Small growers, crop-trial stations and farm colleges need to mist plants in narrow rows without a person walking through the spray. They want a small tracked spraying robot, driven by radio from a live camera picture. Its two spray arms lift and swing, each set on its own to the crop on its side. In the alleys the arms must fold in line with travel, within the width of the tracks.

It works outdoors on soft, muddy soil, gets wet with its own spray, and meets stalks and trellis wires. People stand near it while filling and charging. One person lifts it into a van. The charger's plug is 5.5 × 2.1 mm.

It is a middle-priced product, sold by a small farm-machinery workshop. The workshop has machining, welding, sheet work, printing and assembly of its own, and buys in coating, castings, mouldings, rubber, electronics and standard parts.

| Need | Target or limit |
|---|---|
| Yearly volume | 30 |
| Width with arms folded | 330 mm at most |
| Length / height, folded and lowered | 480 / 550 mm at most |
| Mass, dry | 11 kg at most |
| Spray carried | 3 litres, up to 32 N |
| Spraying time per fill | 3 min or more |
| Pressure at the nozzles; liquid path must hold | 3 bar; 6 bar |
| Spray head height, each side | 0.47 to 0.62 m at least |
| Spray head from the centre line | 190 mm or more |
| Speed; slope when full | 0.3 m/s; 15° |
| Ground clearance between the tracks | 30 mm |
| Running time, 12 V system | 30 min |
| Push of a lift or arm on a person | 50 N at most |
| After a stop or a lost radio link | stands still, no restart by itself |

## Design

**Soft ground first**

Full, the robot weighs about 10 kg plus 32 N of spray, so 130 N. Four 40 mm wide wheels with a 40 mm contact patch each would press with 130/6400 = 20 kPa. Two 40 mm belts with 280 mm on the ground press with 130/22,400 = 6 kPa. The tracks pay for themselves in mud.

On a 15° slope I need 130 × sin 15° = 34 N, and about 20 N more for soft ground. At the 33.5 mm pitch radius that is 0.9 N m per motor. Turning on the spot takes about as much: with a grip of 0.7 the scrub moment is 0.7 × 130 × 0.28/4 = 6.4 N m, or 25 N per belt at 260 mm between them. A 42 mm planetary gearmotor gives 2 N m rated and 4.5 N m peak, and at 110 rpm the belt runs at 0.39 m/s.

A sprocket straight on the gearbox shaft would be simplest. But the belt's middle lies 22 mm outside the gearbox face, and the peak pull of 4.5/0.0335 = 134 N would hang there. So a turned aluminium housing carries a separate stainless drive shaft in two 6801 bearings, centred 116.5 and 131.5 mm from the robot's middle, with the belt at 130. The gearbox shaft enters a loose D socket and gives torque only. Housing, shaft and motor go in from outside as one cartridge.

Mud also packs sprockets. The acetal toothed disc has gaps 3 mm deeper than the belt's lugs, and the guide discs on both sides are open at alternate gaps, so each lug pushes its soil out sideways. Four acetal wheels a side carry the belt on sealed 608 bearings. They are 72 mm across, because with 44 mm the axles would sit 28 mm above the ground and the side plates would hang to 16 mm, 14 mm too low. The belt's upper run passes 9 mm above the nearest wheel, so it needs no wheel of its own. The idler slides in a slot and a screw pulls it back. It has no spring, so the user must retension the belt.

**A dry tray under a wet deck**

The chassis is a folded 2 mm aluminium tray with a 4 mm deck as its lid, on a rubber gasket. Laser cutting and folding need no tools of their own, which suits 30 a year. Tank, pump and hoses stand on the deck; battery, controller and the track and lift motors lie or hang below it. The controller hangs under the deck with its parts downward, so a drip cannot run into a socket. Each lead through the deck is a round 2.5 mm cable in its own 2.2 mm rubber hole. The flat 11.1 V, 10 Ah pack lies on the tray's floor, where its weight is low.

**Two heights, two lifts**

One mast for both arms would be cheaper, but the crop differs from side to side. So there are two columns of 35 mm square aluminium tube, 120 mm apart, each with a Tr8x4 screw and 190 mm of stroke. A single lifting rod would need a key: 0.5 N m of swing at a 3 mm radius is 167 N. Two 6 mm hardened rods 20 mm apart take it as 25 N each. They run in acetal bushes in the cap, and a carriage slides in the tube below.

The lifted parts and the hose weigh about 4 N. Friction and hoses bring that to perhaps 15 N, to be tested. The 0.3 N m worm motor alone would push with over 200 N (2π × 0.3/0.004 = 471 N, about half lost in the thread). A current limit in the controller could fail unnoticed, so I put a magnetic slip clutch of 0.04 N m in the coupling: 63 N ideal, about 30 N real, 36 N at most. Worm and clutch hold the height without power. Behind the open slots the carriage has a channel, whose floor stops 25 mm below their upper ends, so a fingertip there is not sheared.

**Arms that give way**

If a lift raises an arm under a wire, 36 N acts at up to 200 mm from the swivel, which is 7.2 N m. Coming down on a post it is 40 N and 8 N m, and that sizes the parts:
- The 8 mm stainless swivel stem sees 8000/50.3 = 159 MPa.
- Each lift rod, if the two share it in plain bending, sees 4000/21.2 = 189 MPa.
- The 12 × 11 mm nylon arm sees 31 MPa where its gusset ends, and 35 MPa at the slot for the head's tie. Sintered PA12 breaks near 48 MPa, so the sharp step beside the slot needs a radius, and the arm a load test when warm.

Sideways, a stalk must be able to fold the arm. A tolerance ring between the servo and the shaft slips at 0.5 N m, half the servo's stall torque, so the outermost tip pushes with 0.5/0.2 = 2.5 N. After a slip the servo's output no longer tells where the arm points. A magnet on the swivel shaft and a sensor in the lid therefore read the arm itself. Stops stand at 95°, outside the 90° working range.

Arms, caps, carriages, feet and servo housings are PA12 sintered from powder, with the fits bored afterwards. At 30 to 60 pieces a year an injection mould would not pay, and these shapes hold pockets and seats that would take many milling set-ups.

**The liquid**

Each head is a bought cross with four 0.1 L/min tips, so eight tips take 0.8 L/min. The diaphragm pump is rated at 1.5 L/min and 6 bar. The tank's inside is 182 × (112 × 105 + 78 × 68) mm, 3.1 litres before its corners are rounded. Its rear part is raised to clear the pump. I rotomould it in HDPE, since a welded sheet tank would have long seams to keep tight. A float stops the pump at about 0.2 litres. The suction lance pulls out by hand for rinsing its strainer, and a cock drains the tank but for about 15 ml in the sump. A printed PETG box covers tank and pump. The potted radio and video modules sit on shelves outside it, and the stop and start buttons on a console.

**Stopping**

The stop button drops a relay that feeds every motor. The relay's coil is fed from behind its own contact, so releasing the button starts nothing. The controller then shorts the track motors as a brake.

**Building and opening it**

The running gear goes on the tray first. With the idler forward, the endless belt slips over one wheel after another. The deck is built on the bench with columns, tank, box and controller, then set beside the chassis. Three plugs join the two, one per track and one for the pack, and eight screws close the deck. All eight lie outside the box, so the deck lifts off complete. Hoses and head leads hang in loops cut for the raised lifts.

**Check against the brief**

- Width folded: 300 mm, met. Length 431 mm with the arms folded forward, from the belts' rear to the drain hose, met. Folded backward, the arms reach about 140 mm behind the camera, so forward is the stowed position. Height 505 mm, met.
- Dry mass: about 10 kg, an estimate to be weighed. The brakes asked for below come on top, so the 11 kg must be checked with them fitted.
- Spray: just over 3 litres when filled to the brim, but not sure: a moulded wall 0.5 mm thicker takes 0.07 litres, so the tank must be drawn slightly larger before its mould is ordered. (3.05 − 0.2)/0.8 = 3.6 min at 3 bar, met there. Above 4.2 bar it is under 3 min, and the model has no pressure regulator. It needs one.
- Pressure: hose and crosses are rated at 8 bar. The tee, the tips and the clamped hose ends at 6 bar, and the pump's flow at 3 bar, are to be tested.
- Head height 461 to 651 mm, and 216 mm from the centre line: both met.
- Speed 0.39 m/s at 11.1 V, met; at the pack's lowest 9 V about 0.32 m/s, to be timed under load. Slope: torque is ample, grip is to be tested, and tipping with the lifts raised is still to be worked out.
- Ground clearance: the side plates hang lowest, 12 mm below axles that sit 42 mm above the ground. That leaves 30 mm unloaded; the belts' squash takes it just below, so it is missed. The plates' lower edge must rise by 2 mm. The axle nuts inside them are at about 34 mm and the tray's floor at 50 mm.
- Running time: 10 Ah at about 13.7 A is 44 min, met.
- Push: to be tested. By estimate a lift gives 36 N, or 40 N on the way down with the lifted weight, and an arm 0.5/0.013 = 38 N at the rim of its foot. All three hang on the clutch, the thread's friction and the tolerance ring.
- Stop: no restart after the button, met. After a lost link the controller shuts the drives off; that they stay off when the link returns is up to its firmware, to be tested. Standing still: missed on a slope. There is no mechanical brake, and shorted motors let the robot creep, so it must not be left on a bank. Each track drive needs a spring-applied brake before the robot is sold, one that grips at every stop and lost link and holds 1 N m at the sprocket, since 11 kg and a full tank ask (108 + 32) × sin 15° × 0.0335/2 = 0.61 N m of it. The two motors end 6 mm apart, so room for it has to be found. The model lacks both brakes.
- Charger plug: its 5.5 × 2.1 mm socket is on the deck, met.
- Wet and mud: not shown. The tray's floor has four open 4 mm drains, and a spray test must settle whether they need baffles.
- Cost: not costed; the parts must be priced for 30 a year before release.

One more doubt: a single 6803 bearing takes the whole 7.2 N m of a snagged arm, and 40 × 0.2 = 8 N m if the arm comes down on a post. That needs a load test at the higher figure before the first sale.

design.py (build123d, millimetres) builds the pieces and their assembly, and ends with product, the parts list, where each made piece names the folder of its shop programs. Its other words: bodies: what moves as one, the first standing still; joins: how the copies of a body hold; joints: a tree, each at 0 in the pose drawn; stops: copies that meet at the end of a range; couples: gears, screws, belts and cables; followers: pushed along until they touch; rolls: how it runs on the floor; cables: drawn only; order: each copy with the way it comes from, and how far; show: about six seconds of the product at work; along: threaded on before the wire is fixed; yearly: how many are made in a year; spec: the ratings, loads, sizes and flows of such a product; drives: what moves each axis; tools: tool points with their payload. Part 1 of 4:

FILE: design.py
"""Tracked crop spraying robot with two lifting, swivelling spray arms.

x runs to the right, y forward from the columns, z up from the ground. Pairs are listed left, then right.
"""

from math import acos, atan2, cos, degrees, hypot, pi, radians, sin, tan

from build123d import *


SIDES = (-1, 1)
CUT = Mode.SUBTRACT
lead_in = 0.5
edge_break = 0.4  # on the cut edges of the chassis that a hand meets
sunk_d = 9  # countersink for ISO 10642 M4
print_play, tube_play = 0.4, 0.6  # of a print on a part, and of a print in drawn tube
clear = {2: 2.4, 3: 3.4, 4: 4.5, 5: 5.5, 8: 8.4}  # clearance holes
clinch = {3: (4.2, 6.3, 1.5), 4: (5.4, 7.9, 2), 5: (6.4, 8.7, 2)}  # self-clinching nuts: shank, body, height
pilot = {2.2: 1.8, 2.9: 2.4}  # for thread-forming screws

# Bearings, all with two rubber seals: bore, outside, width. Their journals are k5, and drawn at the nominal size
wheel_bearing = (8, 22, 7)  # 608
hub_bearing = (12, 21, 5)  # 6801
thrust_bearing = (5, 16, 5)  # 625
top_bearing = (5, 11, 5)  # 685
swivel_bearing = (17, 26, 5)  # 6803 in stainless

# Tray and deck
half_width = 100
deck_z, plate_t = 119, 4
deck_rear, deck_front, deck_r = -49, 347, 8
deck_under = deck_z - plate_t
sheet_t, bend_r = 2, 2
floor_z = 50
tray_rear, tray_front = deck_rear + 2, deck_front - 2
slope_y, slope_angle = 10, 35  # the floor rises to the rear from here
gasket_t, gasket_squeeze, gasket_end = 1, 0.2, 6  # it is drawn free
tray_top = deck_under - gasket_t + gasket_squeeze
flange_x, notch_x, notch_w = 82, 89.5, 12  # the notches clear the deck's outer nuts
corner_gap, corner_relief = 0.5, 1.5  # the corners are closed with seam sealer after coating
deck_screw_x = 89
deck_screw_ys = (-38, 45, 281, 336)  # all outside the box, so that the deck lifts off with everything on it
plate_screws = [(y, 76) for y in (20, 120, 190, 260)]
lead_d, lead_squeeze, lead_r = 2.5, 0.3, 8  # every lead through the deck is round and sheathed, and has a hole of its own that is so much smaller
grommet_hole, grommet_lip, grommet_ring_r = 16, 1.5, 5
grommet_leads = [(0, 0), *((grommet_ring_r * cos(radians(45 * k)), grommet_ring_r * sin(radians(45 * k))) for k in range(8))]
gland_d, gland_pitch, gland_flats, gland_h, gland_l, gland_bore, gland_seal_l = 16, 1.5, 19, 18, 10, 10, 8  # M16
gland_nut_flats, gland_nut_t = 22, 4
gland_leads = [(1.9 * u, 1.9 * v) for v in SIDES for u in SIDES]
pump_gland, console_gland = (-55, 112), (66, 284)
glands = [pump_gland, console_gland]
lead_clip_y, lead_clip_reach, lead_clip_w, lead_clip_t = -20, 8, 8, 1  # a P-clip holds the rear camera's lead
drain_d, tray_drains = 4, [(x, y) for x in (-60, 60) for y in (30, 280)]

# Running gear
track_x, track_w, track_t = 130, 40, 3
rib_h, rib_w = 3, 4
sipe_x, sipe_w = 8.5, 2  # two grooves run round the tread, through the ribs
lug_w, lug_r, lug_h = 8, 3, 5
wheel_d, wheel_w, groove_d, groove_w = 72, 32, 60, 10
bearing_gap = 10
wheel_z = wheel_d / 2 + track_t + rib_h  # so high that the side plates, the lowest parts between the tracks, clear the ground by 30
idler = (-27.5, wheel_z)  # here the belt's length is 61 lugs
rollers = [(64 + 94 * k, wheel_z) for k in range(3)]
wheels = [idler, *rollers]
sprocket = (312, 80)
sprocket_d, sprocket_teeth, sprocket_gap_r, sprocket_flank, sprocket_root_d = 64, 14, 3.5, 20, 48
disc_t, mud_port_w = 5, 8
plate_out = half_width + plate_t
plate_rear, plate_bottom, plate_top, plate_nose_r = -41, 30, 88, 34
idler_back, idler_forward = 2, 13  # travel in its slot: right forward, the belt has 25 to spare
axle_seat = track_x + bearing_gap / 2 + wheel_bearing[2]
standoff_l = track_x - bearing_gap / 2 - wheel_bearing[2] - plate_out
standoff_foot_d, standoff_foot_l = 20, 8  # it bridges the idler's slot; the axle nuts take 12 N m
tug_t, tug_w, tug_nose, tug_gap, tug_screw_l = 3, 16, 6, idler_forward, 20

# Track drive: 42 mm planetary gearmotor with an 8 mm flatted shaft, a 25 pilot and M4 holes on a 35 circle
gear_d, gear_l, gear_pcd, gear_play = 42, 46, 35, 0.5
gear_can_d, gear_can_l, gear_encoder_l = 36, 50, 9
gear_boss_d, gear_boss_l, gear_shaft_d, gear_shaft_l, gear_flat, gear_flat_l = 25, 2, 8, 20, 1, 15
gear_holes = [(gear_pcd / 2 * cos(radians(90 * k)), gear_pcd / 2 * sin(radians(90 * k))) for k in range(4)]
shaft_flat = 0.5

# The gearmotor is piloted in the housing, whose nose reaches into the sprocket: its two bearings stand either side of the belt's middle
housing_d, housing_t, housing_cup_d, housing_web, housing_nose_d, housing_l = 66, 4, 48, 4, 27, 34
housing_pcd, housing_screw_angle, housing_bore, housing_pilot_l = 56, 40, 18.5, 3
housing_screws = [(u * housing_pcd / 2 * cos(radians(housing_screw_angle)), v * housing_pcd / 2 * sin(radians(housing_screw_angle))) for u in SIDES for v in SIDES]
gear_face = plate_out + housing_t
hub_bearing_xs, hub_seat_d, seal_w = (114, 129), hub_bearing[1] - 0.01, 3  # the seats are M7
drive_head_d, drive_head_l, drive_hex, drive_end, drive_screw = 15, 3, 10, 144.5, 5
socket_play, socket_lead, socket_l = 0.1, 3, 12  # the D socket floats on the gearmotor's shaft and takes only its torque
socket_relief_d, socket_relief_l = 8.6, 4  # an undercut behind it, where the broach runs out and its chips fall
hub_start = hub_bearing_xs[1] + hub_bearing[2] + 0.1
hub_d, hub_pilot_d, hub_pilot_l, hub_flange_d, hub_flange_t, hub_pcd, hex_play = 15, 29, 1.5, 47, 5, 39, 0.05
washer_t, hub_washer_d, hub_washer_t = 0.8, 15, 1.2
disc_in, disc_out = track_x - groove_w / 2 - disc_t, track_x + groove_w / 2 + disc_t
hub_bolts = [(hub_pcd / 2 * cos(radians(a)), hub_pcd / 2 * sin(radians(a))) for a in (45, 135, 225, 315)]

# Columns
column_x, column_w, column_wall = 60, 35, 2
foot_w, foot_l, foot_t, foot_r = 62, 68, 5, 12
foot_screws = [(-24, 0), (24, 0), (0, -26), (0, 26)]
foot_clip = (24, 14)  # inward from the column's middle, and forward
lift_seal = (8, 16, 7)  # bore, outside, width: it is pressed into the deck and stands proud of what runs down the column
foot_bore_l, foot_drain_x, foot_drain_w, foot_drain_h = 2, 6.5, 4, 3
column_bottom, column_top = deck_z + foot_t, 399
core_w, core_y = column_w - 2 * column_wall - tube_play, tube_play / 2  # the cores lie against the front wall, where the screws are
slot_w, slot_r, slot_bottom = 10, 3.5, 136
cap_w, cap_bottom, cap_top, cap_recess, cap_edge = 41, 391, 416, 13, 0.8
cap_boss_d, cap_boss_l = 15, 3  # for the top bearing
column_tape_z, column_tape_slant = 390, 24
column_screw_x, column_screw_zs = 11, (134, 395)
tower_top, tower_room_d, tower_shoulder_d, tower_shoulder_t = 150, 19.5, 13.5, 2
retainer_t, retainer_screws = 3, [(10.5, -10.5), (-10.5, 10.5)]

# Lift drive: worm gearmotor with an 8 mm flatted shaft and M4 holes at 28 x 40
worm_w, worm_l, worm_h, worm_rear, worm_boss_h = 40, 58, 28, -18, 4
worm_can_d, worm_can_l, worm_shaft_d, worm_shaft_top, worm_flat_l = 31, 57, 8, 129.5, 7
worm_holes = [(x, y) for x in (-14, 14) for y in (-9, 31)]
lift_force, lift_force_most = 30, 36
coupling_d, coupling_z, coupling_l, coupling_hub_l, coupling_core_d, coupling_core_l = 16, 123, 19, 7, 10, 4
coupling_screw_zs = (coupling_z + coupling_hub_l / 2, coupling_z + coupling_l - coupling_hub_l / 2)
screw_d, screw_lead, journal_bottom, journal_top, screw_float = 8, 4, 135.5, 395, 1
e_clip = (4, 9, 0.7)  # DIN 6799: groove, outside, thickness
e_clip_z = tower_top - thrust_bearing[2] - 0.05 - e_clip[2]
top_bearing_z = cap_bottom - cap_boss_l
nut_d, nut_l, nut_flange_l, nut_flange_t, nut_hole_y = 10.2, 11, 22, 3.5, 8
stroke = 190
carriage_z, carriage_h, carriage_w = 164, 30, 30
slide_w, slide_h = column_w - 2 * column_wall - 0.3, 8  # only its lowest part slides in the tube, as far from the bushes as can be
finger_w, finger_gap = 11, 25  # behind the slots the carriage stops so far under their ends (ISO 13854)
rod_d, rod_x, rod_bottom, rod_top, rod_thread = 6, 10, 182, 418, 9
rod_seat_d, rod_floor, rod_edge, head_room_d = 6.1, 3.5, 0.3, 6.2
bush_d, bush_l, wiper_d, wiper_t = 8, 7, 10, 2
wiper_groove_d, wiper_lip_d, wiper_lip_t = 9.5, 8.6, 1
wiper_z = cap_top - cap_recess - wiper_lip_t - wiper_t
switch_l, switch_w, switch_h, switch_wall, switch_at = 8.3, 5.3, 6.5, 1.2, (10.3, 9)
plunger_d, plunger_l, plunger_h, plunger_at, plunger_travel = 2, 4, 2.5, 1.5, 0.7  # pressed in at each end of the stroke
overrun = 1  # from the stroke's end to the hard stop, which stands 0.8 proud of the switch's case
low_switch = (*switch_at, carriage_z - plunger_h + plunger_travel - switch_h)
high_switch = (*switch_at, carriage_z + carriage_h + stroke + plunger_h - plunger_travel + switch_h)
sensor_w, sensor_l, sensor_h, magnet_play = 8, 6, 3, 0.05  # a Hall sensor looks at the rim of a ring magnet, on each screw and on each swivel shaft
screw_magnet_d, screw_magnet_t, height_sensor_x, height_sensor_z = 12, 2.5, -10.5, tower_top + retainer_t - 0.5
lead_guide_x, lead_guide_z, high_lead_z = 1.4, 154.5, 388  # where the leads pass the front slot
clip_x, clip_base, clip_t, clip_bore = 11.25, 10, 1.2, 3
clips = [(clip_x, 214), (clip_x, 334), (-clip_x, 344)]  # outward from the column's middle, and height

# Servo blocks and arms
block_w, block_l, block_y, block_z, block_h, block_lid_t = 32, 49, 6.5, 404.5, 24.5, 10
block_ramp_x, block_ramp_y, block_ramp_h = 2, 5, 5  # its lower edges slope back, so that no two sharp edges pass at the cap's rim
block_joint = block_z + block_h
block_top, swivel_top = block_joint + block_lid_t, block_joint + swivel_bearing[2]
block_screws = [(x, y) for x in (-12.5, 12.5) for y in (-14.5, 27)]
ring_relief_d, ring_relief = 22.5, 0.5  # leaves the inner ring free
swivel_y, swivel_range, swivel_stop = -2.5, 90, 95  # a stalk can fold the arm right back without reaching a stop
lug_rs, stop_lug_h, lug_rise, lug_angle = (6.5, 13), 4, 3.5, 180 - swivel_stop  # a sector of the arm's foot meets a like one on the lid at each stop
swivel_seal, seal_boss_d, seal_boss_h, seal_shoulder_d = (8, 12, 3), 16, 1, 10.2  # bore, outside, width: it stands proud of the lid, under the arm's foot
servo_w, servo_l, servo_h, servo_rear, servo_gap = 10, 30, 23, -6, 0.5
servo_top, servo_lead_z = block_joint - servo_gap, 418.5
servo_z, servo_front = servo_top - servo_h, swivel_y + servo_rear + servo_l
chamber_w, chamber_l, chamber_drain_d, chamber_drain_x, head_grommet_hole = 16, 7, 2.5, 6, 5  # ahead of the servo the leads are joined, and leave downward
chamber_y, gasket_bore = servo_front + (print_play + chamber_l) / 2, 27.4
arm_magnet_d, arm_magnet_bore, arm_magnet_t, magnet_room_d = 23, 15, 2.5, 23.8  # it lies on the shaft's flange, off the bearing's steel
arm_sensor_gap, arm_sensor_ledge, arm_sensor_glue, seat_wall = 0.6, 0.5, 0.15, 1.5  # the sensor reaches over the bearing's seat, glued to a ledge that sets its gap
arm_sensor_y = swivel_y + (arm_magnet_d + sensor_l) / 2 + arm_sensor_gap
spline_d, spline_root, spline_teeth, spline_l, spline_play = 5, 4.5, 25, 4, 0.03  # servo spline 25T, 5 mm
slip_d, slip_l, slip_ring_t, slip_ring_press = 10, 4, 0.5, 0.1  # a tolerance ring between the servo's hub and the shaft slips at 0.5 N m
seat_press = 0.06  # of a bearing or stem in bored nylon
collar_d, collar_t, stem_d, stem_l, stem_r, pin_d = 19, 1.8, swivel_seal[0], 21, 0.8, 2  # the collar is shut in between the bearing and the lid
collar_play, collar_flange_t = 0.3, 0.8
magnet_room_top = swivel_top + collar_flange_t + arm_magnet_t + collar_play
arm_w, arm_h, arm_top, arm_heel, riser_d, gusset_r, arm_gap = 12, 11, 459, 7.5, 12, 6, 0.5
arm_z, stem_top = block_top + seal_boss_h + arm_gap, swivel_top + collar_t + stem_l
arm_mid = arm_top - arm_h / 2
head_reach, head_z, head_neck = 156, 461, 14
branch_d, branch_l, passage_d, rear_tip_angle, rear_tip_dip = 9.5, 22, 3.5, 45, 12
tip_d, tip_nose_d, tip_l, tip_thread, tip_thread_l = 14, 10, 22, 6, 6
hose_d, hose_bore, barb_d, barb_l = 9, 6, 7, 14
clamp_bore, clamp_t, clamp_w = 8.4, 0.5, 5
hose_z = arm_top + hose_d / 2
tape_w, tape_t, tape_slant, tape_xs = 8, 0.3, 25, (16, 54, 110)
arm_l, arm_ramp_l, arm_seat_h = head_reach - 2, 15, 6  # its end steps down under the cross
barb_seat_z = head_z - clamp_bore / 2 - clamp_t
tie_w, tie_t, tie_head, tie_slot_x, neck_tie_x = 2.5, 1, 4, 146, 132

# Box, lid and shelves
box_rear, box_front, box_top, box_wall = 62, 270, 263, 2.4
box_mid, box_l = (box_rear + box_front) / 2, box_front - box_rear
opening_w, opening_top = 152, 163
box_tab_r, box_tab_t, box_screw_x, box_screw_ys = 4.2, 4, 84, (box_rear + 7, box_front - 7)
lid_t, lid_h, lid_rim_t, lid_play, lid_seat = 2, 7, 2, 0.3, 1.5
grip_l, grip_t, grip_h = 96, 4, 4  # a rib along the right half of the lid's front edge
bead_l, bead_r, bead_y, bead_z = 16, 1.1, 43, 259.6
shelf_pad_t, shelf_pad_w = 2, 30  # inside the wall at each shelf screw
lid_cable_y, lid_slot_l = 222, 16  # where the shelves' leads pass the lid; a second pair of slots lets it go on either way round
shelf_w, shelf_rear, shelf_l, shelf_z, shelf_h, shelf_t = 30, 66, 170, 222, 10, 2.4
shelf_mid, shelf_screw_y, shelf_screw_z = shelf_rear + shelf_l / 2, 72, shelf_z + 5.5
module_w, module_l, module_x, module_hole_y, module_z = 16, 100, 18, 46, shelf_z + 8
module_h, module_lead_y = 6, 35

# Console for the stop and start buttons: it stands above the lid's level, behind the right column
console_w, console_rear, console_l, console_h, console_t, console_rib = 40, 238, 60, 38, 3, 9
console_screws = [(y, z) for y in (244, 260) for z in (233, 248)]
stop_at, start_at, stop_hole = (122, 256), (120, 283), 16

# Tank and pump
tank_w, tank_rear, tank_front, tank_r, tank_edge_r, tank_wall = 188, 68, 264, 28, 8, 3
tank_bottom, tank_top, bay_front, bay_top, bay_r = 133, 244, 146, 170, 12
sump_x, sump_w, sump_l, sump_bottom, sump_r, sump_rim_r = 36, 44, 56, 121, 6, 1
neck_d, neck_bore, neck_h, neck_x, neck_y, neck_pitch = 50, 42, 10, -35, 225, 4
port_d, port_z, port_stem_d, port_squeeze = 12, 135, 8, 0.5
cock_y, cock_d, cock_neck_d, cock_plug_d, cock_bore, cock_lever = 283, 14, 10, 9, 5, 20
lance_y, lance_hole, lance_plug_d, lance_squeeze, lance_d, lance_z = tank_front - sump_l / 2, 26, 22, 0.9, 8, 252.5
strainer_d, strainer_z, strainer_h, float_h, float_travel = 20, 125.5, 8, 12, 5
strap_w, strap_t, strap_y = 25, 1, 180
loop_x, loop_holes, loop_bar, loop_t, buckle_x = 74, 42, 4, 2, 55
loop_screws = [(side * loop_x, strap_y + way * loop_holes / 2) for side in SIDES for way in SIDES]
tank_pad_w, tank_pad_l, tank_pad_t = 32, 24, 16  # the strap squeezes the pads by 2; they are drawn free
tank_pads = [*((x, 166) for x in (-51, -17, 17, 51)), (-5, 234)]  # their common centre lies under the strap, so the tank settles level
pump_y, pump_z, pump_head, pump_head_l, pump_port_x, pump_can_d, pump_can_l = 100, 145, 42, 36, 56, 36, 60
pump_port_y = pump_head / 2 + 3
pump_foot_h, pump_plate_t = 5, 2
pump_screws = [(x, pump_y + y) for x in (-11, 23) for y in (-25, 25)]
pipe_d, pipe_pitch, pipe_l = 9.7, 0.907, 7  # G1/8
tee_y, suction_y = 54, 135

# Electrics
battery_w, battery_l, battery_h, battery_y, pad_t = 112, 140, 21, 162, 2  # twelve 18650 cells in one layer
battery_strap_w, battery_screw_x, battery_lip, battery_play, foam_t = 40, 72, 12, 0.3, 3
battery_z, battery_rear = floor_z + sheet_t + pad_t, battery_y - battery_l / 2
pack_plug_x, pack_plug_w, pack_plug_h, pack_plug_l, plug_nose_l, plug_wall, plug_press = -36, 22, 11, 20, 9, 1.2, 0.04
track_plug_w, track_plug_h, track_plug_l, track_socket_l, track_socket_at = 14, 10, 12, 24, (62, 275)
# The controller hangs under the deck with its parts downward: nothing drips into it, and the deck's leads stay plugged in when the deck comes off
board_w, board_l, board_t, board_y, board_z, board_inset = 160, 124, 1.6, 192, deck_under - 8, 5
board_corner, board_hole_d, standoff_thread_l = 3, 3.2, 7
board_holes = [(x, y) for x in (-board_w / 2 + board_inset, board_w / 2 - board_inset) for y in (-board_l / 2 + board_inset, 0, board_l / 2 - board_inset)]
board_posts = [(x, board_y + y) for x, y in board_holes]
sockets = {  # from the board's middle, as it hangs
    "battery": (0, 53), "start": (-62, 53), "stop": (-71, 41), "front camera": (62, 53), "rear camera": (-10, -44),
    "left track": (-44, 54), "right track": (44, 54), "left encoder": (-23, 55), "right encoder": (23, 55),
    "left lift": (-28, -30), "right lift": (28, -30), "left height": (-26, -41), "right height": (26, -41),
    "left servo": (-8.2, -55), "right servo": (8.2, -55),
    "left low": (-21, -55), "right low": (21, -55), "left high": (-31, -55), "right high": (31, -55),
    "radio": (68, 12), "video": (68, 21), "level": (70, 30), "pump": (68, 41),
}
control_y = 285
main_x, fuse_x, panel_hole, jack_x, jack_hole = -66, -41, 12, -21, 8
camera_d, camera_l, camera_drop, camera_screws = 32, 10, 21, (0, 9)
bracket_w, bracket_t, bracket_foot, bracket_hole, bracket_leg = 10, 2.5, 17, 11, 26
front_bracket_y = 328


# ---------------------------------------------------------------- features


def cyl(d, z0, z1, mode=Mode.ADD):
    with Locations((0, 0, (z0 + z1) / 2)):
        Cylinder(d / 2, abs(z1 - z0), mode=mode)


def cone(d0, d1, z0, z1, mode=Mode.ADD):
    with Locations((0, 0, (z0 + z1) / 2)):
        Cone(d0 / 2, d1 / 2, z1 - z0, mode=mode)


def block(xs, ys, zs, mode=Mode.ADD):
    with Locations(tuple((a + b) / 2 for a, b in (xs, ys, zs))):
        Box(*(abs(b - a) for a, b in (xs, ys, zs)), mode=mode)


def about(size, middle=0):
    return middle - size / 2, middle + size / 2


def mouth(d, z, way, size=lead_in):
    """The lead-in of a hole that opens upward (way 1) or downward (way -1) at z."""
    cone(*(d, d + 2 * size)[::way], *sorted((z, z - way * size)), CUT)


def drilled(d, z0, z1):
    """A blind hole from z0 to z1 that ends in the drill's point."""
    cyl(d, z0, z1, CUT)
    way = 1 if z1 > z0 else -1
    cone(*(d, 0)[::way], *sorted((z1, z1 + way * 0.3 * d)), CUT)


def rounded(w, l, r, z, y=0):
    with BuildSketch(Plane.XY.offset(z)) as outline:
        with Locations((0, y)):
            RectangleRounded(w, l, r)
    return outline.sketch


def polygon(plane, points):
    with BuildSketch(plane) as outline:
        Polygon(*points, align=None)
    return outline.sketch


def hexagon(flats, z):
    with BuildSketch(Plane.XY.offset(z)) as outline:
        RegularPolygon(flats / 2, 6, major_radius=False)
    return outline.sketch


def facing(origin, way):
    """A place whose z points along way."""
    return Location(Plane(origin, z_dir=way))


def rims(part, z, d):
    return [e for e in part.edges().filter_by(GeomType.CIRCLE) if abs(e.arc_center.Z - z) < 1e-4 and abs(e.radius - d / 2) < 1e-4]


def fold(plane, xs, angle, t=sheet_t, r=bend_r):
    """Bends the sheet that runs along the plane's y and lies on it, toward its z. Gives the plane of the next flat."""
    axis = Axis(plane.from_local_coords((0, 0, t + r if angle > 0 else -r)), plane.x_dir * (1 if angle > 0 else -1))
    section = Plane(plane.origin, plane.x_dir, -plane.y_dir)
    revolve(polygon(section, [(xs[0], 0), (xs[1], 0), (xs[1], t), (xs[0], t)]), axis, abs(angle))
    return Plane(Vertex(plane.origin).rotate(axis, abs(angle)).center(), plane.x_dir, plane.z_dir.rotate(Axis((0, 0, 0), axis.direction), abs(angle)))


def flat(plane, xs, length, t=sheet_t):
    """A flat of sheet. Gives the plane at its far end."""
    with Locations(plane):
        block(xs, (0, length), (0, t))
    return Plane(plane.origin + plane.y_dir * length, plane.x_dir, plane.z_dir)


def wrap(circles):
    """The outline of a band round circles (x, y, r), counter-clockwise, as arcs and lines in turn."""
    after = circles[1:] + circles[:1]
    normals = [atan2(y1 - y0, x1 - x0) - acos((r0 - r1) / hypot(x1 - x0, y1 - y0)) for (x0, y0, r0), (x1, y1, r1) in zip(circles, after)]
    on = lambda c, a: (c[0] + c[2] * cos(a), c[1] + c[2] * sin(a))
    edges = []
    for k, (this, following) in enumerate(zip(circles, after)):
        start, end = normals[k - 1], normals[k]
        edges.append(Edge.make_three_point_arc(on(this, start), on(this, start + (end - start) % (2 * pi) / 2), on(this, end)))
        edges.append(Edge.make_line(on(this, end), on(following, end)))
    return edges


def band(circles, grow=0):
    return Face(Wire(wrap([(x, y, r + grow) for x, y, r in circles])))


def barb():
    """A hose barb from z = 0, for 6 mm hose."""
    cyl(hose_bore, 0, barb_l)
    for k in (1, 2):
        cone(barb_d, hose_bore, barb_l - 4 * k, barb_l - 4 * k + 4)


# ---------------------------------------------------------------- chassis


notch_ys = (0, *box_screw_ys)
deck_screws = [(side * deck_screw_x, y) for y in deck_screw_ys for side in SIDES]
box_screws = [(side * box_screw_x, y) for y in box_screw_ys for side in SIDES]


def tray_wall_ends():
    """The corners (y, z) of a side wall's cut ends: up the front one, then down the rear one and its slope."""
    corner, slope = sheet_t + bend_r, tan(radians(slope_angle))
    low, high = corner + corner_relief, tray_top - floor_z - corner
    return [(tray_front, low), (tray_front, high)], [(tray_rear, high), (tray_rear, (slope_y - tray_rear) * slope), (slope_y - low / slope, low)]


def make_tray(machined=True):
    height, corner = tray_top - floor_z, sheet_t + bend_r
    floor_x, wall_x = half_width - corner, half_width - sheet_t - corner_gap
    rise, turn = radians(slope_angle), radians(90 - slope_angle)
    floor_rear, floor_front = slope_y + corner * tan(rise / 2), tray_front - corner
    front_end, rear_end = tray_wall_ends()
    slope_l = (slope_y - tray_rear) / cos(rise) - corner * (tan(rise / 2) + tan(turn / 2))
    neck, full, shoulder = about(2 * (floor_x - corner_relief)), about(2 * wall_x), 2 * corner
    bend_ys = (floor_rear + corner_relief, floor_front - corner_relief)
    with BuildPart() as tray:
        block(about(2 * floor_x), (floor_rear, floor_front), (0, sheet_t))
        front = fold(Plane((0, floor_front, 0), (1, 0, 0), (0, 0, 1)), neck, 90)
        flat(flat(front, neck, corner_relief), full, height - corner - corner_relief)
        slope = fold(Plane((0, floor_rear, 0), (-1, 0, 0), (0, 0, 1)), neck, slope_angle)
        rear = fold(flat(flat(slope, neck, shoulder), full, slope_l - shoulder), full, 90 - slope_angle)
        flat(rear, full, height - rear.origin.Z)
        for side in SIDES:
            along = lambda ys: sorted(-side * y for y in ys)
            wall = fold(Plane((side * floor_x, 0, 0), (0, -side, 0), (0, 0, 1)), along(bend_ys), 90)
            outline = [(bend_ys[0], corner), (bend_ys[1], corner), (bend_ys[1], corner + corner_relief), *front_end, *rear_end, (bend_ys[0], corner + corner_relief)]
            extrude(polygon(Plane.YZ.offset(side * half_width), outline), sheet_t, dir=(-side, 0, 0))
            top = Plane(wall.origin + Vector(0, 0, height - 2 * corner), wall.x_dir, wall.z_dir)
            ys = (tray_rear + sheet_t + corner_gap, tray_front - sheet_t - corner_gap)
            flat(fold(top, along(ys), 90), along(ys), floor_x - flange_x)
        for y in notch_ys:
            block(about(2 * notch_x), about(notch_w, y), (height - sheet_t, height), CUT)
        with Locations(deck_screws):
            cyl(clinch[4][0], height - sheet_t, height, CUT)
        with Locations([(side * battery_screw_x, battery_y, 0) for side in SIDES]):
            cyl(clinch[4][0], 0, sheet_t, CUT)
        with Locations(tray_drains):
            cyl(drain_d, 0, sheet_t, CUT)
        wall_holes = [(*sprocket, gear_d + 2 * gear_play), *((y, z, clinch[5][0]) for y, z in plate_screws),
                      *((sprocket[0] + y, sprocket[1] + z, clinch[4][0]) for y, z in housing_screws)]
        for y, z, d in wall_holes:
            with Locations(facing((0, y, z - floor_z), (1, 0, 0))):
                cyl(d, -half_width, half_width, CUT)
        if machined:
            middles = [(side * half_width, (y0 + y1) / 2, (z0 + z1) / 2) for side in SIDES for end in (front_end, rear_end) for (y0, z0), (y1, z1) in zip(end, end[1:])]
            chamfer([tray.edges().sort_by_distance(middle)[0] for middle in middles], edge_break)
    return tray.part


def deck_countersinks():
    return [(side * column_x + x, y) for side in SIDES for x, y in worm_holes]


def deck_clinches():
    feet = [(side * column_x + x, y) for side in SIDES for x, y in foot_screws]
    return [*feet, *box_screws, *pump_screws, *loop_screws, (0, lead_clip_y), (0, deck_rear + bracket_hole), (0, front_bracket_y - bracket_hole)]


def make_deck(machined=True):
    holes = [(deck_screws + deck_countersinks(), clear[4]), (deck_clinches(), clinch[4][0]), (board_posts, clinch[3][0]), ([(0, 0)], grommet_hole), (glands, gland_d + 0.3),
             ([(side * column_x, 0) for side in SIDES], lift_seal[1] - (0 if machined else 0.4)),
             ([(main_x, control_y), (fuse_x, control_y)], panel_hole + 0.3), ([(jack_x, control_y)], jack_hole + 0.3)]
    with BuildPart() as deck:
        with BuildSketch():
            with Locations((0, (deck_rear + deck_front) / 2)):
                RectangleRounded(2 * half_width, deck_front - deck_rear, deck_r)
            for places, d in holes:
                with Locations(places):
                    Circle(d / 2, mode=CUT)
        extrude(amount=plate_t)
        if machined:
            chamfer([edge for face in deck.faces().filter_by(Plane.XY) for edge in face.outer_wire().edges()], edge_break)
            with Locations([(x, y, plate_t) for x, y in deck_countersinks()]):
                CounterSinkHole(clear[4] / 2, sunk_d / 2, counter_sink_angle=90)
    return deck.part


def make_deck_gasket():
    middle, length = (deck_rear + deck_front) / 2, deck_front - deck_rear
    with BuildPart() as gasket:
        extrude(rounded(2 * half_width, length, deck_r, 0, middle), gasket_t)
        block(about(2 * flange_x), about(length - 2 * gasket_end, middle), (0, gasket_t), CUT)
        for y in notch_ys:
            block(about(2 * notch_x), about(notch_w, y), (0, gasket_t), CUT)
        with Locations(deck_screws):
            cyl(clear[4], 0, gasket_t, CUT)
    return gasket.part


def open_rims(face):
    """The outline of a side plate's face, and its two soil slots."""
    return [face.outer_wire(), *face.inner_wires().sort_by(SortBy.LENGTH)[-2:]]


def make_side_plate(machined=True):
    corner_r, ramp_z = 6, 56
    outline = [(plate_rear + corner_r, plate_bottom + corner_r, corner_r), (rollers[-1][0], wheel_z, wheel_z - plate_bottom), (*sprocket, plate_nose_r),
               (20, plate_top - corner_r, corner_r), (plate_rear + corner_r, ramp_z - corner_r, corner_r)]
    with BuildPart() as plate:
        with BuildSketch():
            add(band(outline))
            with Locations(rollers):
                Circle(clear[8] / 2, mode=CUT)
            with Locations((idler[0] + (idler_forward - idler_back) / 2, idler[1])):
                SlotCenterToCenter(idler_forward + idler_back, clear[8], mode=CUT)
            with Locations(plate_screws):
                Circle(clear[5] / 2, mode=CUT)
            with Locations(sprocket):
                Circle((gear_d + gear_play) / 2, mode=CUT)
                with Locations(housing_screws):
                    Circle(clear[4] / 2, mode=CUT)
            with Locations([((a[0] + b[0]) / 2, wheel_z + 2) for a, b in zip(rollers, rollers[1:])]):
                SlotOverall(70, 10, mode=CUT)  # lets soil fall out
        extrude(amount=plate_t)
        if machined:
            chamfer([edge for face in plate.faces().filter_by(Plane.XY) for rim in open_rims(face) for edge in rim.edges()], edge_break)
    return plate.part


def make_battery_strap():
    corner = sheet_t + bend_r
    top_w, rise, xs = battery_w + 2 * battery_play, battery_h + 2 * pad_t, about(battery_strap_w)
    with BuildPart() as strap:
        block(about(top_w - 2 * bend_r), xs, (rise, rise + sheet_t))
        for side in SIDES:
            leg = fold(Plane((side * (top_w / 2 - bend_r), 0, rise), (0, -side, 0), (0, 0, 1)), xs, -90)
            foot = fold(flat(leg, xs, rise - bend_r - corner), xs, 90)
            flat(foot, xs, battery_screw_x + 8 - top_w / 2 - corner)
            tongue = flat(Plane((0, side * xs[1], rise), (side, 0, 0), (0, 0, 1)), xs, battery_l / 2 + battery_play - bend_r - xs[1])
            flat(fold(tongue, xs, -90), xs, battery_lip)
        with Locations([(side * battery_screw_x, 0, 0) for side in SIDES]):
            cyl(clear[4], 0, sheet_t, CUT)
    return strap.part


def make_camera_bracket():
    xs = about(bracket_w)
    with BuildPart() as bracket:
        end = flat(Plane((0, -bracket_foot, 0), (1, 0, 0), (0, 0, 1)), xs, bracket_foot, bracket_t)
        flat(fold(end, xs, -90, bracket_t, bracket_t), xs, bracket_leg - bracket_t, bracket_t)
        ends = bracket.edges().filter_by(Axis.Z).group_by(Axis.Y)[0] + bracket.edges().filter_by(Axis.Y).group_by(Axis.Z)[0]
        fillet(ends, 3)
        with Locations((0, -bracket_hole, 0)):
            cyl(clear[4], 0, bracket_t, CUT)
        with Locations([facing((0, bracket_t, z - camera_drop), (0, 1, 0)) for z in camera_screws]):
            cyl(clear[3], 0, bracket_t, CUT)
    return bracket.part


# ---------------------------------------------------------------- running gear

track_circles = [(*sprocket, sprocket_d / 2), (*idler, wheel_d / 2), (*rollers[-1], wheel_d / 2)]
lug_pitch = pi * (sprocket_d + track_t) / sprocket_teeth


def track_stations(count):
    """Even places on the track's inner face, from the sprocket's foremost point; y points outward."""
    edges = wrap([(x, y, r + track_t / 2) for x, y, r in track_circles])
    total, first = sum(e.length for e in edges), edges[0] @ 0
    start = (sprocket_d + track_t) / 2 * -atan2(first.Y - sprocket[1], first.X - sprocket[0])
    places = []
    for k in range(count):
        run = (start + k * total / count) % total
        for edge in edges:
            if run <= edge.length:
                way = edge % (run / edge.length)
                places.append(Location(edge @ (run / edge.length), (0, 0, degrees(atan2(way.Y, way.X)) + 180)) * Pos(0, -track_t / 2))
                break
            run -= edge.length
    return places


def make_track():
    lugs = round(band(track_circles, track_t / 2).outer_wire().length / lug_pitch)
    with BuildPart() as track:
        with BuildSketch(Plane.XY.offset(-track_w / 2)):
            add(band(track_circles, track_t))
            with Locations(track_stations(2 * lugs)):
                Polygon((-rib_w / 2, track_t - 1), (rib_w / 2, track_t - 1), (rib_w / 2 - 0.5, track_t + rib_h), (-rib_w / 2 + 0.5, track_t + rib_h), align=None)
            add(band(track_circles), mode=CUT)
        extrude(amount=track_w, clean=False)
        with BuildSketch(*(Plane.XY.offset(side * sipe_x - sipe_w / 2) for side in SIDES)):
            add(band(track_circles, track_t + 2 * rib_h))
            add(band(track_circles, track_t + 0.5), mode=CUT)
        extrude(amount=sipe_w, mode=CUT, clean=False)
        with BuildSketch(Plane.XY.offset(-lug_w / 2)):
            with Locations(track_stations(lugs)):
                Polygon((-lug_r + 1.8, -lug_h), (lug_r - 1.8, -lug_h), (lug_r, -lug_h / 2), (lug_r, 1), (-lug_r, 1), (-lug_r, -lug_h / 2), align=None)
        extrude(amount=lug_w, clean=False)
    return track.part


wheel_web_d, wheel_mouth_d, wheel_seat_d = 18, 23, wheel_bearing[1] - 0.08


def make_wheel():
    seat = bearing_gap / 2 + wheel_bearing[2]
    with BuildPart() as wheel:
        cyl(wheel_d, *about(wheel_w))
        chamfer(wheel.edges().filter_by(GeomType.CIRCLE), 2 * lead_in)
        cyl(wheel_d, *about(groove_w), CUT)
        cyl(groove_d, *about(groove_w))
        cyl(wheel_web_d, *about(wheel_w), CUT)
        for way in SIDES:
            cyl(wheel_seat_d, way * bearing_gap / 2, way * wheel_w / 2, CUT)
            cyl(wheel_mouth_d, way * (seat + lead_in), way * wheel_w / 2, CUT)
            mouth(wheel_seat_d, way * (seat + lead_in), way)
    return wheel.part


sleeve_d, sleeve_bore, sleeve_edge = 12, 8.2, 0.3


def make_wheel_standoff():
    with BuildPart() as standoff:
        cyl(standoff_foot_d, 0, standoff_foot_l)
        cyl(sleeve_d, standoff_foot_l, standoff_l)
        chamfer(rims(standoff, 0, standoff_foot_d) + rims(standoff, standoff_foot_l, standoff_foot_d) + rims(standoff, standoff_l, sleeve_d), sleeve_edge)
        cyl(sleeve_bore, 0, standoff_l, CUT)
    return standoff.part


def make_bearing_spacer():
    with BuildPart() as spacer:
        cyl(sleeve_d, 0, bearing_gap)
        chamfer(spacer.edges().filter_by(GeomType.CIRCLE), sleeve_edge)
        cyl(sleeve_bore, 0, bearing_gap, CUT)
    return spacer.part


tug_inner = plate_rear - idler[0] - tug_gap  # the nose's face toward the plate, from the axle
tug_tail, tug_h, tug_screw_z = 10, 10, 2.5


def make_track_tug():
    with BuildPart() as tug:
        block((tug_inner - tug_nose, tug_tail), about(tug_w), (-tug_t, 0))
        block((tug_inner - tug_nose, tug_inner), about(tug_w), (0, tug_h - tug_t))
        cyl(clear[8], -tug_t, 0, CUT)
        with Locations(facing((tug_inner, 0, tug_screw_z), (-1, 0, 0))):
            cyl(4, 0, tug_nose, CUT)
    return tug.part


housing_land = (hub_bearing_xs[0] + hub_bearing[2] - plate_out, hub_bearing_xs[1] - plate_out)


def make_bearing_housing():
    cup, pilot_end = housing_t + housing_web, housing_t + housing_pilot_l
    with BuildPart() as housing:
        cyl(housing_d, 0, housing_t)
        cyl(housing_cup_d, housing_t, cup)
        cyl(housing_nose_d, cup, housing_l)
        chamfer(rims(housing, housing_t, housing_d) + rims(housing, cup, housing_cup_d) + rims(housing, housing_l, housing_nose_d), lead_in)
        cyl(gear_d + gear_play, 0, housing_t, CUT)
        cyl(gear_boss_d, housing_t, pilot_end, CUT)
        mouth(gear_boss_d, housing_t, -1)
        cyl(housing_bore, 0, housing_l, CUT)
        cyl(hub_seat_d, pilot_end, housing_land[0], CUT)
        mouth(hub_seat_d, pilot_end, -1)
        cyl(hub_seat_d, housing_land[1], housing_l, CUT)
        mouth(hub_seat_d, housing_l, 1)
        with Locations(gear_holes + housing_screws):
            cyl(clear[4], 0, cup, CUT)
    return housing.part


drive_start = hub_bearing_xs[0] - drive_head_l
drive_l, drive_hex_z, drive_thread_l = drive_end - drive_start, hub_start - drive_start, 10
socket_d, socket_flat = gear_shaft_d + socket_play, gear_shaft_d / 2 - gear_flat + socket_play / 2
socket_pilot_d, socket_end = 6, socket_lead + socket_l


def make_drive_shaft():
    with BuildPart() as shaft:
        cyl(drive_head_d, 0, drive_head_l)
        cyl(hub_bearing[0], drive_head_l, drive_l)
        chamfer(rims(shaft, 0, drive_head_d) + rims(shaft, drive_l, hub_bearing[0]), lead_in)
        with BuildSketch(Plane.XY.offset(drive_hex_z)):
            Circle(hub_bearing[0])
            RegularPolygon(drive_hex / 2, 6, major_radius=False, mode=CUT)
        extrude(amount=drive_l, mode=CUT)
        cyl(socket_d, 0, socket_lead, CUT)
        mouth(socket_d, 0, -1)
        with BuildSketch():
            Circle(socket_d / 2)
            with Locations((0, socket_flat)):
                Rectangle(socket_d, socket_d, align=(Align.CENTER, Align.MIN), mode=CUT)
        extrude(amount=socket_end, mode=CUT)
        cyl(socket_relief_d, socket_end, socket_end + socket_relief_l, CUT)
        drilled(socket_pilot_d, 0, socket_end + socket_relief_l + 0.5)
        cyl(4.2, 0, drive_l, CUT)
        cyl(drive_screw, drive_l - drive_thread_l, drive_l, CUT)
    return shaft.part


hub_l = disc_out + hub_flange_t - hub_start


def make_sprocket_hub():
    flange = hub_l - hub_flange_t
    with BuildPart() as hub:
        cyl(hub_d, 0, flange - hub_pilot_l)
        cyl(hub_pilot_d, flange - hub_pilot_l, flange)
        cyl(hub_flange_d, flange, hub_l)
        chamfer(rims(hub, 0, hub_d) + rims(hub, flange - hub_pilot_l, hub_pilot_d) + rims(hub, hub_l, hub_flange_d), lead_in)
        extrude(hexagon(drive_hex + hex_play, 0), hub_l, mode=CUT)
        with Locations(hub_bolts):
            cyl(4, flange, hub_l, CUT)
    return hub.part


disc_bore = hub_pilot_d + 0.2
sprocket_gap_x = sprocket_d / 2 - lug_h - 0.8 + sprocket_gap_r  # where the flanks end
sprocket_root_x = sprocket_root_d / 2 + sprocket_gap_r  # the gaps go on, to 3 under the lugs, as room for soil


def make_sprocket():
    gap = band([(sprocket_gap_x, 0, sprocket_gap_r), (sprocket_gap_x + 10, 0, sprocket_gap_r + 10 * sin(radians(sprocket_flank)))])
    root = band([(sprocket_root_x, 0, sprocket_gap_r), (sprocket_gap_x, 0, sprocket_gap_r)])
    with BuildPart() as disc:
        with BuildSketch():
            Circle(sprocket_d / 2)
            with PolarLocations(0, sprocket_teeth):
                add(gap, mode=CUT)
                add(root, mode=CUT)
        extrude(amount=groove_w)
        cyl(disc_bore, 0, groove_w, CUT)
        with Locations(hub_bolts):
            cyl(clear[4], 0, groove_w, CUT)
    return disc.part


def make_guide_disc():
    """It is open at every other tooth gap, and the second disc is turned by half a turn: so each lug is guided on one side and pushes the soil out at the other."""
    with BuildPart() as disc:
        with BuildSketch():
            Circle(sprocket_d / 2)
            with PolarLocations((sprocket_root_d + mud_port_w) / 2 + 5, sprocket_teeth // 2):
                SlotCenterToCenter(10, mud_port_w, mode=CUT)
            Circle(disc_bore / 2, mode=CUT)
            with Locations(hub_bolts):
                Circle(clear[4] / 2, mode=CUT)
        extrude(amount=disc_t)
    return disc.part


# ---------------------------------------------------------------- columns

column_l = column_top - column_bottom
column_holes = [(side * column_screw_x, z - column_bottom) for z in column_screw_zs for side in SIDES]


def make_column():
    with BuildPart() as column:
        block(about(column_w), about(column_w), (0, column_l))
        block(about(column_w - 2 * column_wall), about(column_w - 2 * column_wall), (0, column_l), CUT)
        with BuildSketch(Plane.XZ):
            with Locations((0, (slot_bottom + cap_bottom) / 2 - column_bottom)):
                RectangleRounded(slot_w, cap_bottom - slot_bottom, slot_r)
        extrude(amount=column_w, both=True, mode=CUT)
        with Locations([facing((x, column_w / 2, z), (0, -1, 0)) for x, z in column_holes]):
            cyl(clear[3], 0, column_wall, CUT)
    return column.part


tower_h = tower_top - deck_z


def make_foot():
    seat = tower_h - thrust_bearing[2]
    with BuildPart() as foot:
        extrude(rounded(foot_w, foot_l, foot_r, 0), foot_t)
        fillet(foot.edges().group_by(Axis.Z)[-1], 1.5)
        extrude(rounded(core_w, core_w, 2, foot_t, core_y), tower_h - foot_t)
        chamfer(foot.edges().group_by(Axis.Z)[-1], lead_in)
        cyl(lift_seal[1] + print_play, 0, foot_bore_l, CUT)
        mouth(lift_seal[1] + print_play, 0, -1)
        cyl(tower_room_d, foot_bore_l, seat - tower_shoulder_t, CUT)
        for side in SIDES:  # what runs down the column leaves over the deck
            block(about(foot_drain_w, side * foot_drain_x), (0, foot_l / 2), (0, foot_drain_h), CUT)
        cyl(tower_shoulder_d, 0, seat, CUT)
        cyl(thrust_bearing[1], seat, tower_h, CUT)
        mouth(thrust_bearing[1], tower_h, 1)
        block(about(slot_w), about(column_w), (slot_bottom - deck_z, seat), CUT)
        with Locations(foot_screws):
            cyl(clear[4], 0, foot_t, CUT)
        with Locations(retainer_screws):
            cyl(pilot[2.9], tower_h - 9, tower_h, CUT)
        with Locations([facing((side * column_screw_x, core_y + core_w / 2, column_screw_zs[0] - deck_z), (0, -1, 0)) for side in SIDES]):
            cyl(pilot[2.9], 0, 9, CUT)
    return foot.part


def switch_holder(zs, pocket_zs, lead_zs):
    """A well for a limit switch. Its rim is the hard stop, and its lead leaves toward the column's middle."""
    x, y = switch_at
    block(about(switch_w + print_play + 2 * switch_wall, x), about(switch_l + print_play + 2 * switch_wall, y), zs)
    block(about(switch_w + print_play, x), about(switch_l + print_play, y), pocket_zs, CUT)
    block((x - switch_w, x), (y - switch_l / 2, y), lead_zs, CUT)


def make_retainer():
    seat, stop = low_switch[2] - tower_top, carriage_z - overrun - tower_top
    with BuildPart() as retainer:
        extrude(rounded(core_w, core_w, 2, 0), retainer_t)
        cyl(tower_shoulder_d, 0, retainer_t, CUT)
        switch_holder((retainer_t, stop), (seat, stop), (retainer_t + 1, stop))
        block(about(sensor_l + print_play, height_sensor_x), about(sensor_w + print_play), (height_sensor_z - tower_top, retainer_t), CUT)
        block(about(slot_w - 1), (core_w / 2 - 1.5, core_w / 2), (retainer_t, retainer_t + 4))  # a fork holds the leads clear of the slot's edges
        block(about(2 * lead_guide_x + lead_d + print_play), (0, core_w / 2), (retainer_t, retainer_t + 4), CUT)
        with Locations(retainer_screws):
            cyl(clear[3], 0, retainer_t, CUT)
    return retainer.part


rod_places = [(side * rod_x, 0) for side in SIDES]
nut_screws = [(0, side * nut_hole_y) for side in SIDES]
slide_r = 3


def make_carriage():
    seat = rod_bottom - carriage_z
    with BuildPart() as carriage:
        extrude(rounded(slide_w, slide_w, slide_r, 0), slide_h)
        extrude(rounded(carriage_w, carriage_w, slide_r, 0), carriage_h)
        chamfer(carriage.edges().group_by(Axis.Z)[0] + carriage.edges().group_by(Axis.Z)[-1], lead_in)
        block(about(finger_w), about(column_w), (cap_bottom - finger_gap - stroke - carriage_z, carriage_h), CUT)
        cyl(nut_d + print_play, 0, carriage_h, CUT)
        with Locations(rod_places):
            cyl(rod_seat_d, seat, carriage_h, CUT)
            mouth(rod_seat_d, carriage_h, 1)
            cyl(clear[3], 0, seat, CUT)
            cyl(head_room_d, 0, seat - rod_floor, CUT)
        with Locations(nut_screws):
            cyl(pilot[2.9], 0, 9, CUT)
    return carriage.part


rod_l = rod_top - rod_bottom


def make_lift_rod():
    with BuildPart() as rod:
        cyl(rod_d, 0, rod_l)
        chamfer(rod.edges().filter_by(GeomType.CIRCLE), rod_edge)
        for z, way in ((0, 1), (rod_l, -1)):
            cyl(3, z, z + way * rod_thread, CUT)
            drilled(2.5, z, z + way * (rod_thread + 1))
    return rod.part


bush_bore, bush_press = rod_d + 0.2, 0.08  # pressed in, the bore closes to 6.12


def make_guide_bush():
    with BuildPart() as bush:
        cyl(bush_d + bush_press, 0, bush_l)
        chamfer(bush.edges().sort_by(Axis.Z)[0], rod_edge)
        cyl(bush_bore, 0, bush_l, CUT)
    return bush.part


cap_h = cap_top - cap_bottom
cap_floor = cap_h - cap_recess


def make_column_cap():
    socket, groove = column_top - cap_bottom, wiper_z - cap_bottom
    seat, stop = high_switch[2] - cap_bottom, carriage_z + carriage_h + stroke + overrun - cap_bottom
    with BuildPart() as cap:
        extrude(rounded(cap_w, cap_w, 1.5, 0), cap_h)
        chamfer(cap.edges().group_by(Axis.Z)[0] + cap.edges().group_by(Axis.Z)[-1], lead_in)
        block(about(column_w + tube_play), about(column_w + tube_play), (0, socket), CUT)
        extrude(rounded(core_w, core_w, 2, 0, core_y), socket)
        extrude(rounded(block_w + 1, block_l + 1, 2, cap_floor, block_y), cap_recess, mode=CUT)  # open to the front, where it drains
        chamfer([e for e in cap.edges().group_by(Axis.Z)[-1] if abs(e.center().X) < block_w / 2 + 1 and abs(e.center().Y) < cap_w / 2 - 1], cap_edge)
        cyl(cap_boss_d, -cap_boss_l, 0)
        switch_holder((stop, 0), (stop, seat), (stop, high_lead_z + 1.5 - cap_bottom))
        cyl(top_bearing[1] - seat_press, stop, top_bearing[2] - cap_boss_l, CUT)
        mouth(top_bearing[1], -cap_boss_l, -1, 0.3)
        cyl(top_bearing[1] - 2, 0, journal_top + 1 - cap_bottom, CUT)
        with Locations(rod_places):
            cyl(rod_d + 0.6, stop, cap_floor, CUT)
            cyl(bush_d, groove - bush_l, groove, CUT)
            cyl(wiper_groove_d, groove, groove + wiper_t, CUT)
            cyl(wiper_lip_d, groove, cap_floor, CUT)
        with Locations([facing((side * column_screw_x, column_w / 2, column_screw_zs[1] - cap_bottom), (0, -1, 0)) for side in SIDES]):
            cyl(head_room_d, (column_w - cap_w) / 2, 0, CUT)
            cyl(pilot[2.9], 0, column_wall + 9, CUT)
    return cap.part


# ---------------------------------------------------------------- servo blocks and arms


def sector(points, angle, middle=0):
    """Turns a section of (r, z) through angle, centred on the direction middle, about the z axis."""
    revolve(polygon(Plane.XZ.rotated((0, 0, middle - angle / 2)), points), Axis.Z, angle)

def make_servo_block():
    floor, seat, land = servo_z - block_z, rod_top - block_z, block_h - gasket_t + gasket_squeeze
    with BuildPart() as case:
        loft([rounded(block_w - 2 * block_ramp_x, block_l - block_ramp_y, 1.5, 0, block_y + block_ramp_y / 2), rounded(block_w, block_l, 1.5, block_ramp_h, block_y)])
        extrude(rounded(block_w, block_l, 1.5, block_ramp_h, block_y), land - block_ramp_h)
        block(about(chamber_w - 0.6), (0, servo_front + print_play / 2), (land, block_h))  # lid and bearing bear on this land, and the gasket lies round it
        with Locations((0, swivel_y)):
            cyl(swivel_bearing[1], land, block_h)
            cyl(ring_relief_d, block_h - ring_relief, block_h, CUT)
        block(about(servo_w + print_play), about(servo_l + print_play, servo_front - servo_l / 2), (floor, block_h), CUT)
        block(about(chamber_w), about(chamber_l, chamber_y), (floor, block_h), CUT)
        with Locations((0, chamber_y)):
            cyl(head_grommet_hole, 0, floor, CUT)
        with Locations([(side * chamber_drain_x, chamber_y) for side in SIDES]):
            cyl(chamber_drain_d, 0, floor, CUT)
        with Locations(rod_places):
            cyl(rod_seat_d, 0, seat, CUT)
            mouth(rod_seat_d, 0, -1, rod_edge)
            cyl(clear[3], 0, block_h, CUT)
            cyl(head_room_d, seat + rod_floor, block_h, CUT)
        with Locations(block_screws):
            cyl(pilot[2.9], block_h - 11.5, block_h, CUT)
    return case.part


def make_servo_gasket():
    with BuildPart() as gasket:
        extrude(rounded(block_w, block_l, 1.5, 0, block_y), gasket_t)
        with Locations((0, swivel_y)):
            cyl(gasket_bore, 0, gasket_t, CUT)
        block(about(chamber_w), (0, chamber_y + chamber_l / 2), (0, gasket_t), CUT)
        with Locations(block_screws):
            cyl(clear[3], 0, gasket_t, CUT)
    return gasket.part


lid_top = block_lid_t + seal_boss_h


def make_servo_lid():
    """The right one, with its origin on the swivel's axis. The stop's lug stands on the inner side."""
    _, outside, width = swivel_bearing
    room, (inner, outer) = magnet_room_top - block_joint, lug_rs
    sensor_xs, ledge_y, ledge = about(sensor_w + print_play), arm_sensor_y + sensor_l / 2 + arm_sensor_glue - swivel_y, room - arm_sensor_ledge
    with BuildPart() as lid:
        extrude(rounded(block_w, block_l, 1.5, 0, block_y - swivel_y), block_lid_t)
        chamfer(lid.edges().group_by(Axis.Z)[-1], lead_in)
        cyl(seal_boss_d, block_lid_t, lid_top)
        sector([(inner, block_lid_t), (outer, block_lid_t), (outer, block_lid_t + stop_lug_h), (inner, block_lid_t + stop_lug_h)], lug_angle, 180)
        cyl(outside - seat_press, 0, width, CUT)
        mouth(outside, 0, -1, rod_edge)
        cyl(magnet_room_d, width, room, CUT)
        cyl(arm_magnet_bore - 2 * print_play, width + collar_t + collar_play, room)
        cyl(seal_shoulder_d, 0, lid_top, CUT)
        cyl(swivel_seal[1], lid_top - swivel_seal[2], lid_top, CUT)
        mouth(swivel_seal[1], lid_top, 1, rod_edge)
        block(sensor_xs, (arm_magnet_bore / 2, ledge_y), (ledge - sensor_h - print_play, room), CUT)  # for the arm's sensor
        block(sensor_xs, (outside / 2 + seat_wall, chamber_y + chamber_l / 2 - swivel_y), (0, ledge), CUT)  # its way in, and its lead's way out
        with Locations([(x, y - swivel_y) for x, y in block_screws]):
            cyl(clear[3], 0, block_lid_t, CUT)
    return lid.part


def make_left_servo_lid():
    with BuildPart() as lid:
        add(mirror(make_servo_lid(), Plane.YZ, mode=Mode.PRIVATE))
    return lid.part


swivel_journal = swivel_bearing[2]
slip_bore = slip_d + 2 * slip_ring_t


def spline_points(play=0):
    corners = [((spline_d, spline_root)[k % 2] / 2 + play / 2, radians(180 * k / spline_teeth)) for k in range(2 * spline_teeth)]
    return [(r * cos(a), r * sin(a)) for r, a in corners]


def make_slip_hub():
    with BuildPart() as hub:
        cyl(slip_d, 0, slip_l)
        chamfer(hub.edges().filter_by(GeomType.CIRCLE), rod_edge)
        extrude(polygon(Plane.XY, spline_points(spline_play)), slip_l, mode=CUT)
    return hub.part


def make_swivel_shaft():
    top = collar_t + stem_l
    with BuildPart() as shaft:
        cyl(swivel_bearing[0], -swivel_journal, 0)
        cyl(collar_d, 0, collar_flange_t)
        cyl(arm_magnet_bore, collar_flange_t, collar_t)
        cyl(stem_d, collar_t, top)
        fillet(rims(shaft, collar_t, stem_d), stem_r)
        chamfer(rims(shaft, -swivel_journal, swivel_bearing[0]) + rims(shaft, top, stem_d), rod_edge)
        cyl(slip_bore, -swivel_journal, slip_l - swivel_journal, CUT)
        mouth(slip_bore, -swivel_journal, -1, rod_edge)
        with Locations(facing((0, 0, arm_mid - swivel_top), (0, 1, 0))):
            cyl(pin_d, *about(stem_d), CUT)
    return shaft.part


def make_arm():
    under, top = arm_top - arm_h - arm_z, arm_top - arm_z
    barb_root, barb_seat = head_reach - head_neck, barb_seat_z - arm_z
    skirt, lug_top = seal_boss_d / 2 + arm_gap, block_top + stop_lug_h - arm_z
    with BuildPart() as arm:
        block((-arm_heel, arm_l), about(arm_w), (under, top))
        fillet(arm.edges().filter_by(Axis.X), 1)
        cyl(riser_d, 0, under)
        with BuildSketch(Plane.XZ):
            Polygon((0, under - gusset_r), (riser_d / 2 + gusset_r - 0.5, under - gusset_r), (riser_d / 2 + gusset_r - 0.5, under), (0, under), align=None)
            with Locations((riser_d / 2 + gusset_r - 0.5, under - gusset_r - 0.2)):
                Circle(gusset_r, mode=CUT)
        extrude(amount=3.5, both=True)
        sector([(0, 0), (skirt, 0), (skirt, -seal_boss_h), (lug_rs[1], -seal_boss_h), (lug_rs[1], lug_top), (riser_d / 2 - 1, lug_top + lug_rise), (0, lug_top + lug_rise)], lug_angle)
        cyl(stem_d - seat_press, 0, stem_top - arm_z, CUT)
        mouth(stem_d - seat_press, 0, -1, rod_edge)
        with Locations(facing((0, 0, arm_mid - arm_z), (0, 1, 0))):
            cyl(pin_d, *about(arm_w), CUT)
        steps = [(barb_root - barb_l - arm_ramp_l, top), (barb_root - barb_l, barb_seat), (barb_root, barb_seat), (barb_root, under + arm_seat_h), (arm_l, under + arm_seat_h), (arm_l, top)]
        extrude(polygon(Plane.XZ, steps), arm_w, both=True, mode=CUT)
        with Locations((head_reach, 0)):
            cyl(branch_d, 0, top, CUT)  # the seat of the cross's lower branch
        block((tie_slot_x - tie_t - print_play, tie_slot_x), about(arm_w), about(tie_w + print_play, under + arm_seat_h / 2), CUT)
    return arm.part


def tip_ways(side):
    """Up, down, outward, and to the rear."""
    turn, dip = radians(rear_tip_angle), radians(rear_tip_dip)
    return [Vector(0, 0, 1), Vector(0, 0, -1), Vector(side, 0, 0), Vector(-side * cos(turn) * cos(dip), -sin(turn) * cos(dip), -sin(dip))]


def manifold(side):
    """The bought mister cross, with its swivelling outlet set toward the rear."""
    inlet = facing((-side * head_neck, 0, 0), (-side, 0, 0))
    with BuildPart() as cross:
        Sphere(6)
        with Locations([facing((0, 0, 0), way) for way in tip_ways(side)]):
            cyl(branch_d, 0, branch_l)
        with Locations(inlet):
            cyl(hose_d, -head_neck, 0)
            barb()
        Sphere(passage_d - 0.5, mode=CUT)
        with Locations([facing((0, 0, 0), way) for way in tip_ways(side)]):
            cyl(passage_d, 0, branch_l, CUT)
            cyl(tip_thread, branch_l - tip_thread_l - 1, branch_l, CUT)
        with Locations(inlet):
            cyl(passage_d - 0.2, -head_neck, barb_l, CUT)
    return cross.part


def make_left_manifold():
    return manifold(-1)


def make_right_manifold():
    return manifold(1)


# ---------------------------------------------------------------- box, lid, shelves, tank

box_h, box_inside = box_top - deck_z, (2 * half_width - 2 * box_wall, box_l - 2 * box_wall)


def beads(x, z, r, length, mode):
    """The lid's four snap ridges, or their grooves: they lead in at 45 degrees and hold at 60."""
    for side in SIDES:
        for way in SIDES:
            ridge = polygon(Plane.XZ.offset(way * bead_y), [(side * x + r, z), (side * x, z + r / tan(radians(60))), (side * x - r, z), (side * x, z - r)])
            extrude(ridge, length / 2, both=True, mode=mode)


def make_box():
    wall = half_width - box_wall
    with BuildPart() as box:
        extrude(rounded(2 * half_width, box_l, 2, 0), box_h)
        block(about(box_inside[0]), about(box_inside[1]), (0, box_h), CUT)
        chamfer(box.faces().sort_by(Axis.Z)[-1].inner_wires()[0].edges(), lid_seat)
        block(about(40), (box_inside[1] / 2 - 1, box_l / 2), (box_h - 4, box_h), CUT)  # a finger lifts the lid here
        for x, y in box_screws:
            side, end, at = (1 if x > 0 else -1), (1 if y > box_mid else -1), abs(y - box_mid)
            corners = [(box_screw_x - box_tab_r, at), (box_screw_x, at - box_tab_r), (half_width - 1, at - 11), (half_width - 1, box_l / 2 - 1), (box_screw_x - box_tab_r, box_l / 2 - 1)]
            with BuildSketch():
                Polygon(*[(side * a, end * b) for a, b in corners][:: side * end], align=None)
                with Locations((x, y - box_mid)):
                    Circle(box_tab_r)
                    Circle(clear[4] / 2, mode=CUT)
            extrude(amount=box_tab_t)
        block(about(cock_neck_d + 1, sump_x), (box_inside[1] / 2, box_l / 2), (0, port_z + cock_neck_d / 2 + 1 - deck_z), CUT)  # it keeps the drain cock in the tank
        block(about(opening_w), (-box_l / 2, -box_inside[1] / 2), (0, opening_top - deck_z), CUT)
        beads(box_inside[0] / 2 - lid_play, bead_z - deck_z, bead_r + 0.2, bead_l + 2, CUT)
        for y in (shelf_mid - box_mid + way * shelf_screw_y for way in SIDES):
            for side in SIDES:
                pad = [(wall, -shelf_pad_w / 2 - shelf_pad_t), (wall, shelf_pad_w / 2), (wall - shelf_pad_t, shelf_pad_w / 2), (wall - shelf_pad_t, -shelf_pad_w / 2)]
                extrude(polygon(Plane.XZ.offset(-y), [(side * x, shelf_screw_z - deck_z + z) for x, z in pad][::side]), shelf_pad_w / 2, both=True)
            with Locations(facing((0, y, shelf_screw_z - deck_z), (1, 0, 0))):
                cyl(clear[3], -half_width, half_width, CUT)
                cyl(head_room_d, -wall, wall, CUT)
        low, high = box_top - console_h - deck_z, box_top - lid_h - 1 - deck_z
        pad = [(wall, low - shelf_pad_t), (wall, high), (wall - shelf_pad_t, high), (wall - shelf_pad_t, low)]
        extrude(polygon(Plane.XZ.offset(box_mid - console_rear + 1), pad), box_front - console_rear, dir=(0, 1, 0))
        with Locations([facing((0, y - box_mid, z - deck_z), (1, 0, 0)) for y, z in console_screws]):
            cyl(clear[3], 0, half_width, CUT)
            cyl(head_room_d, 0, wall, CUT)
    return box.part
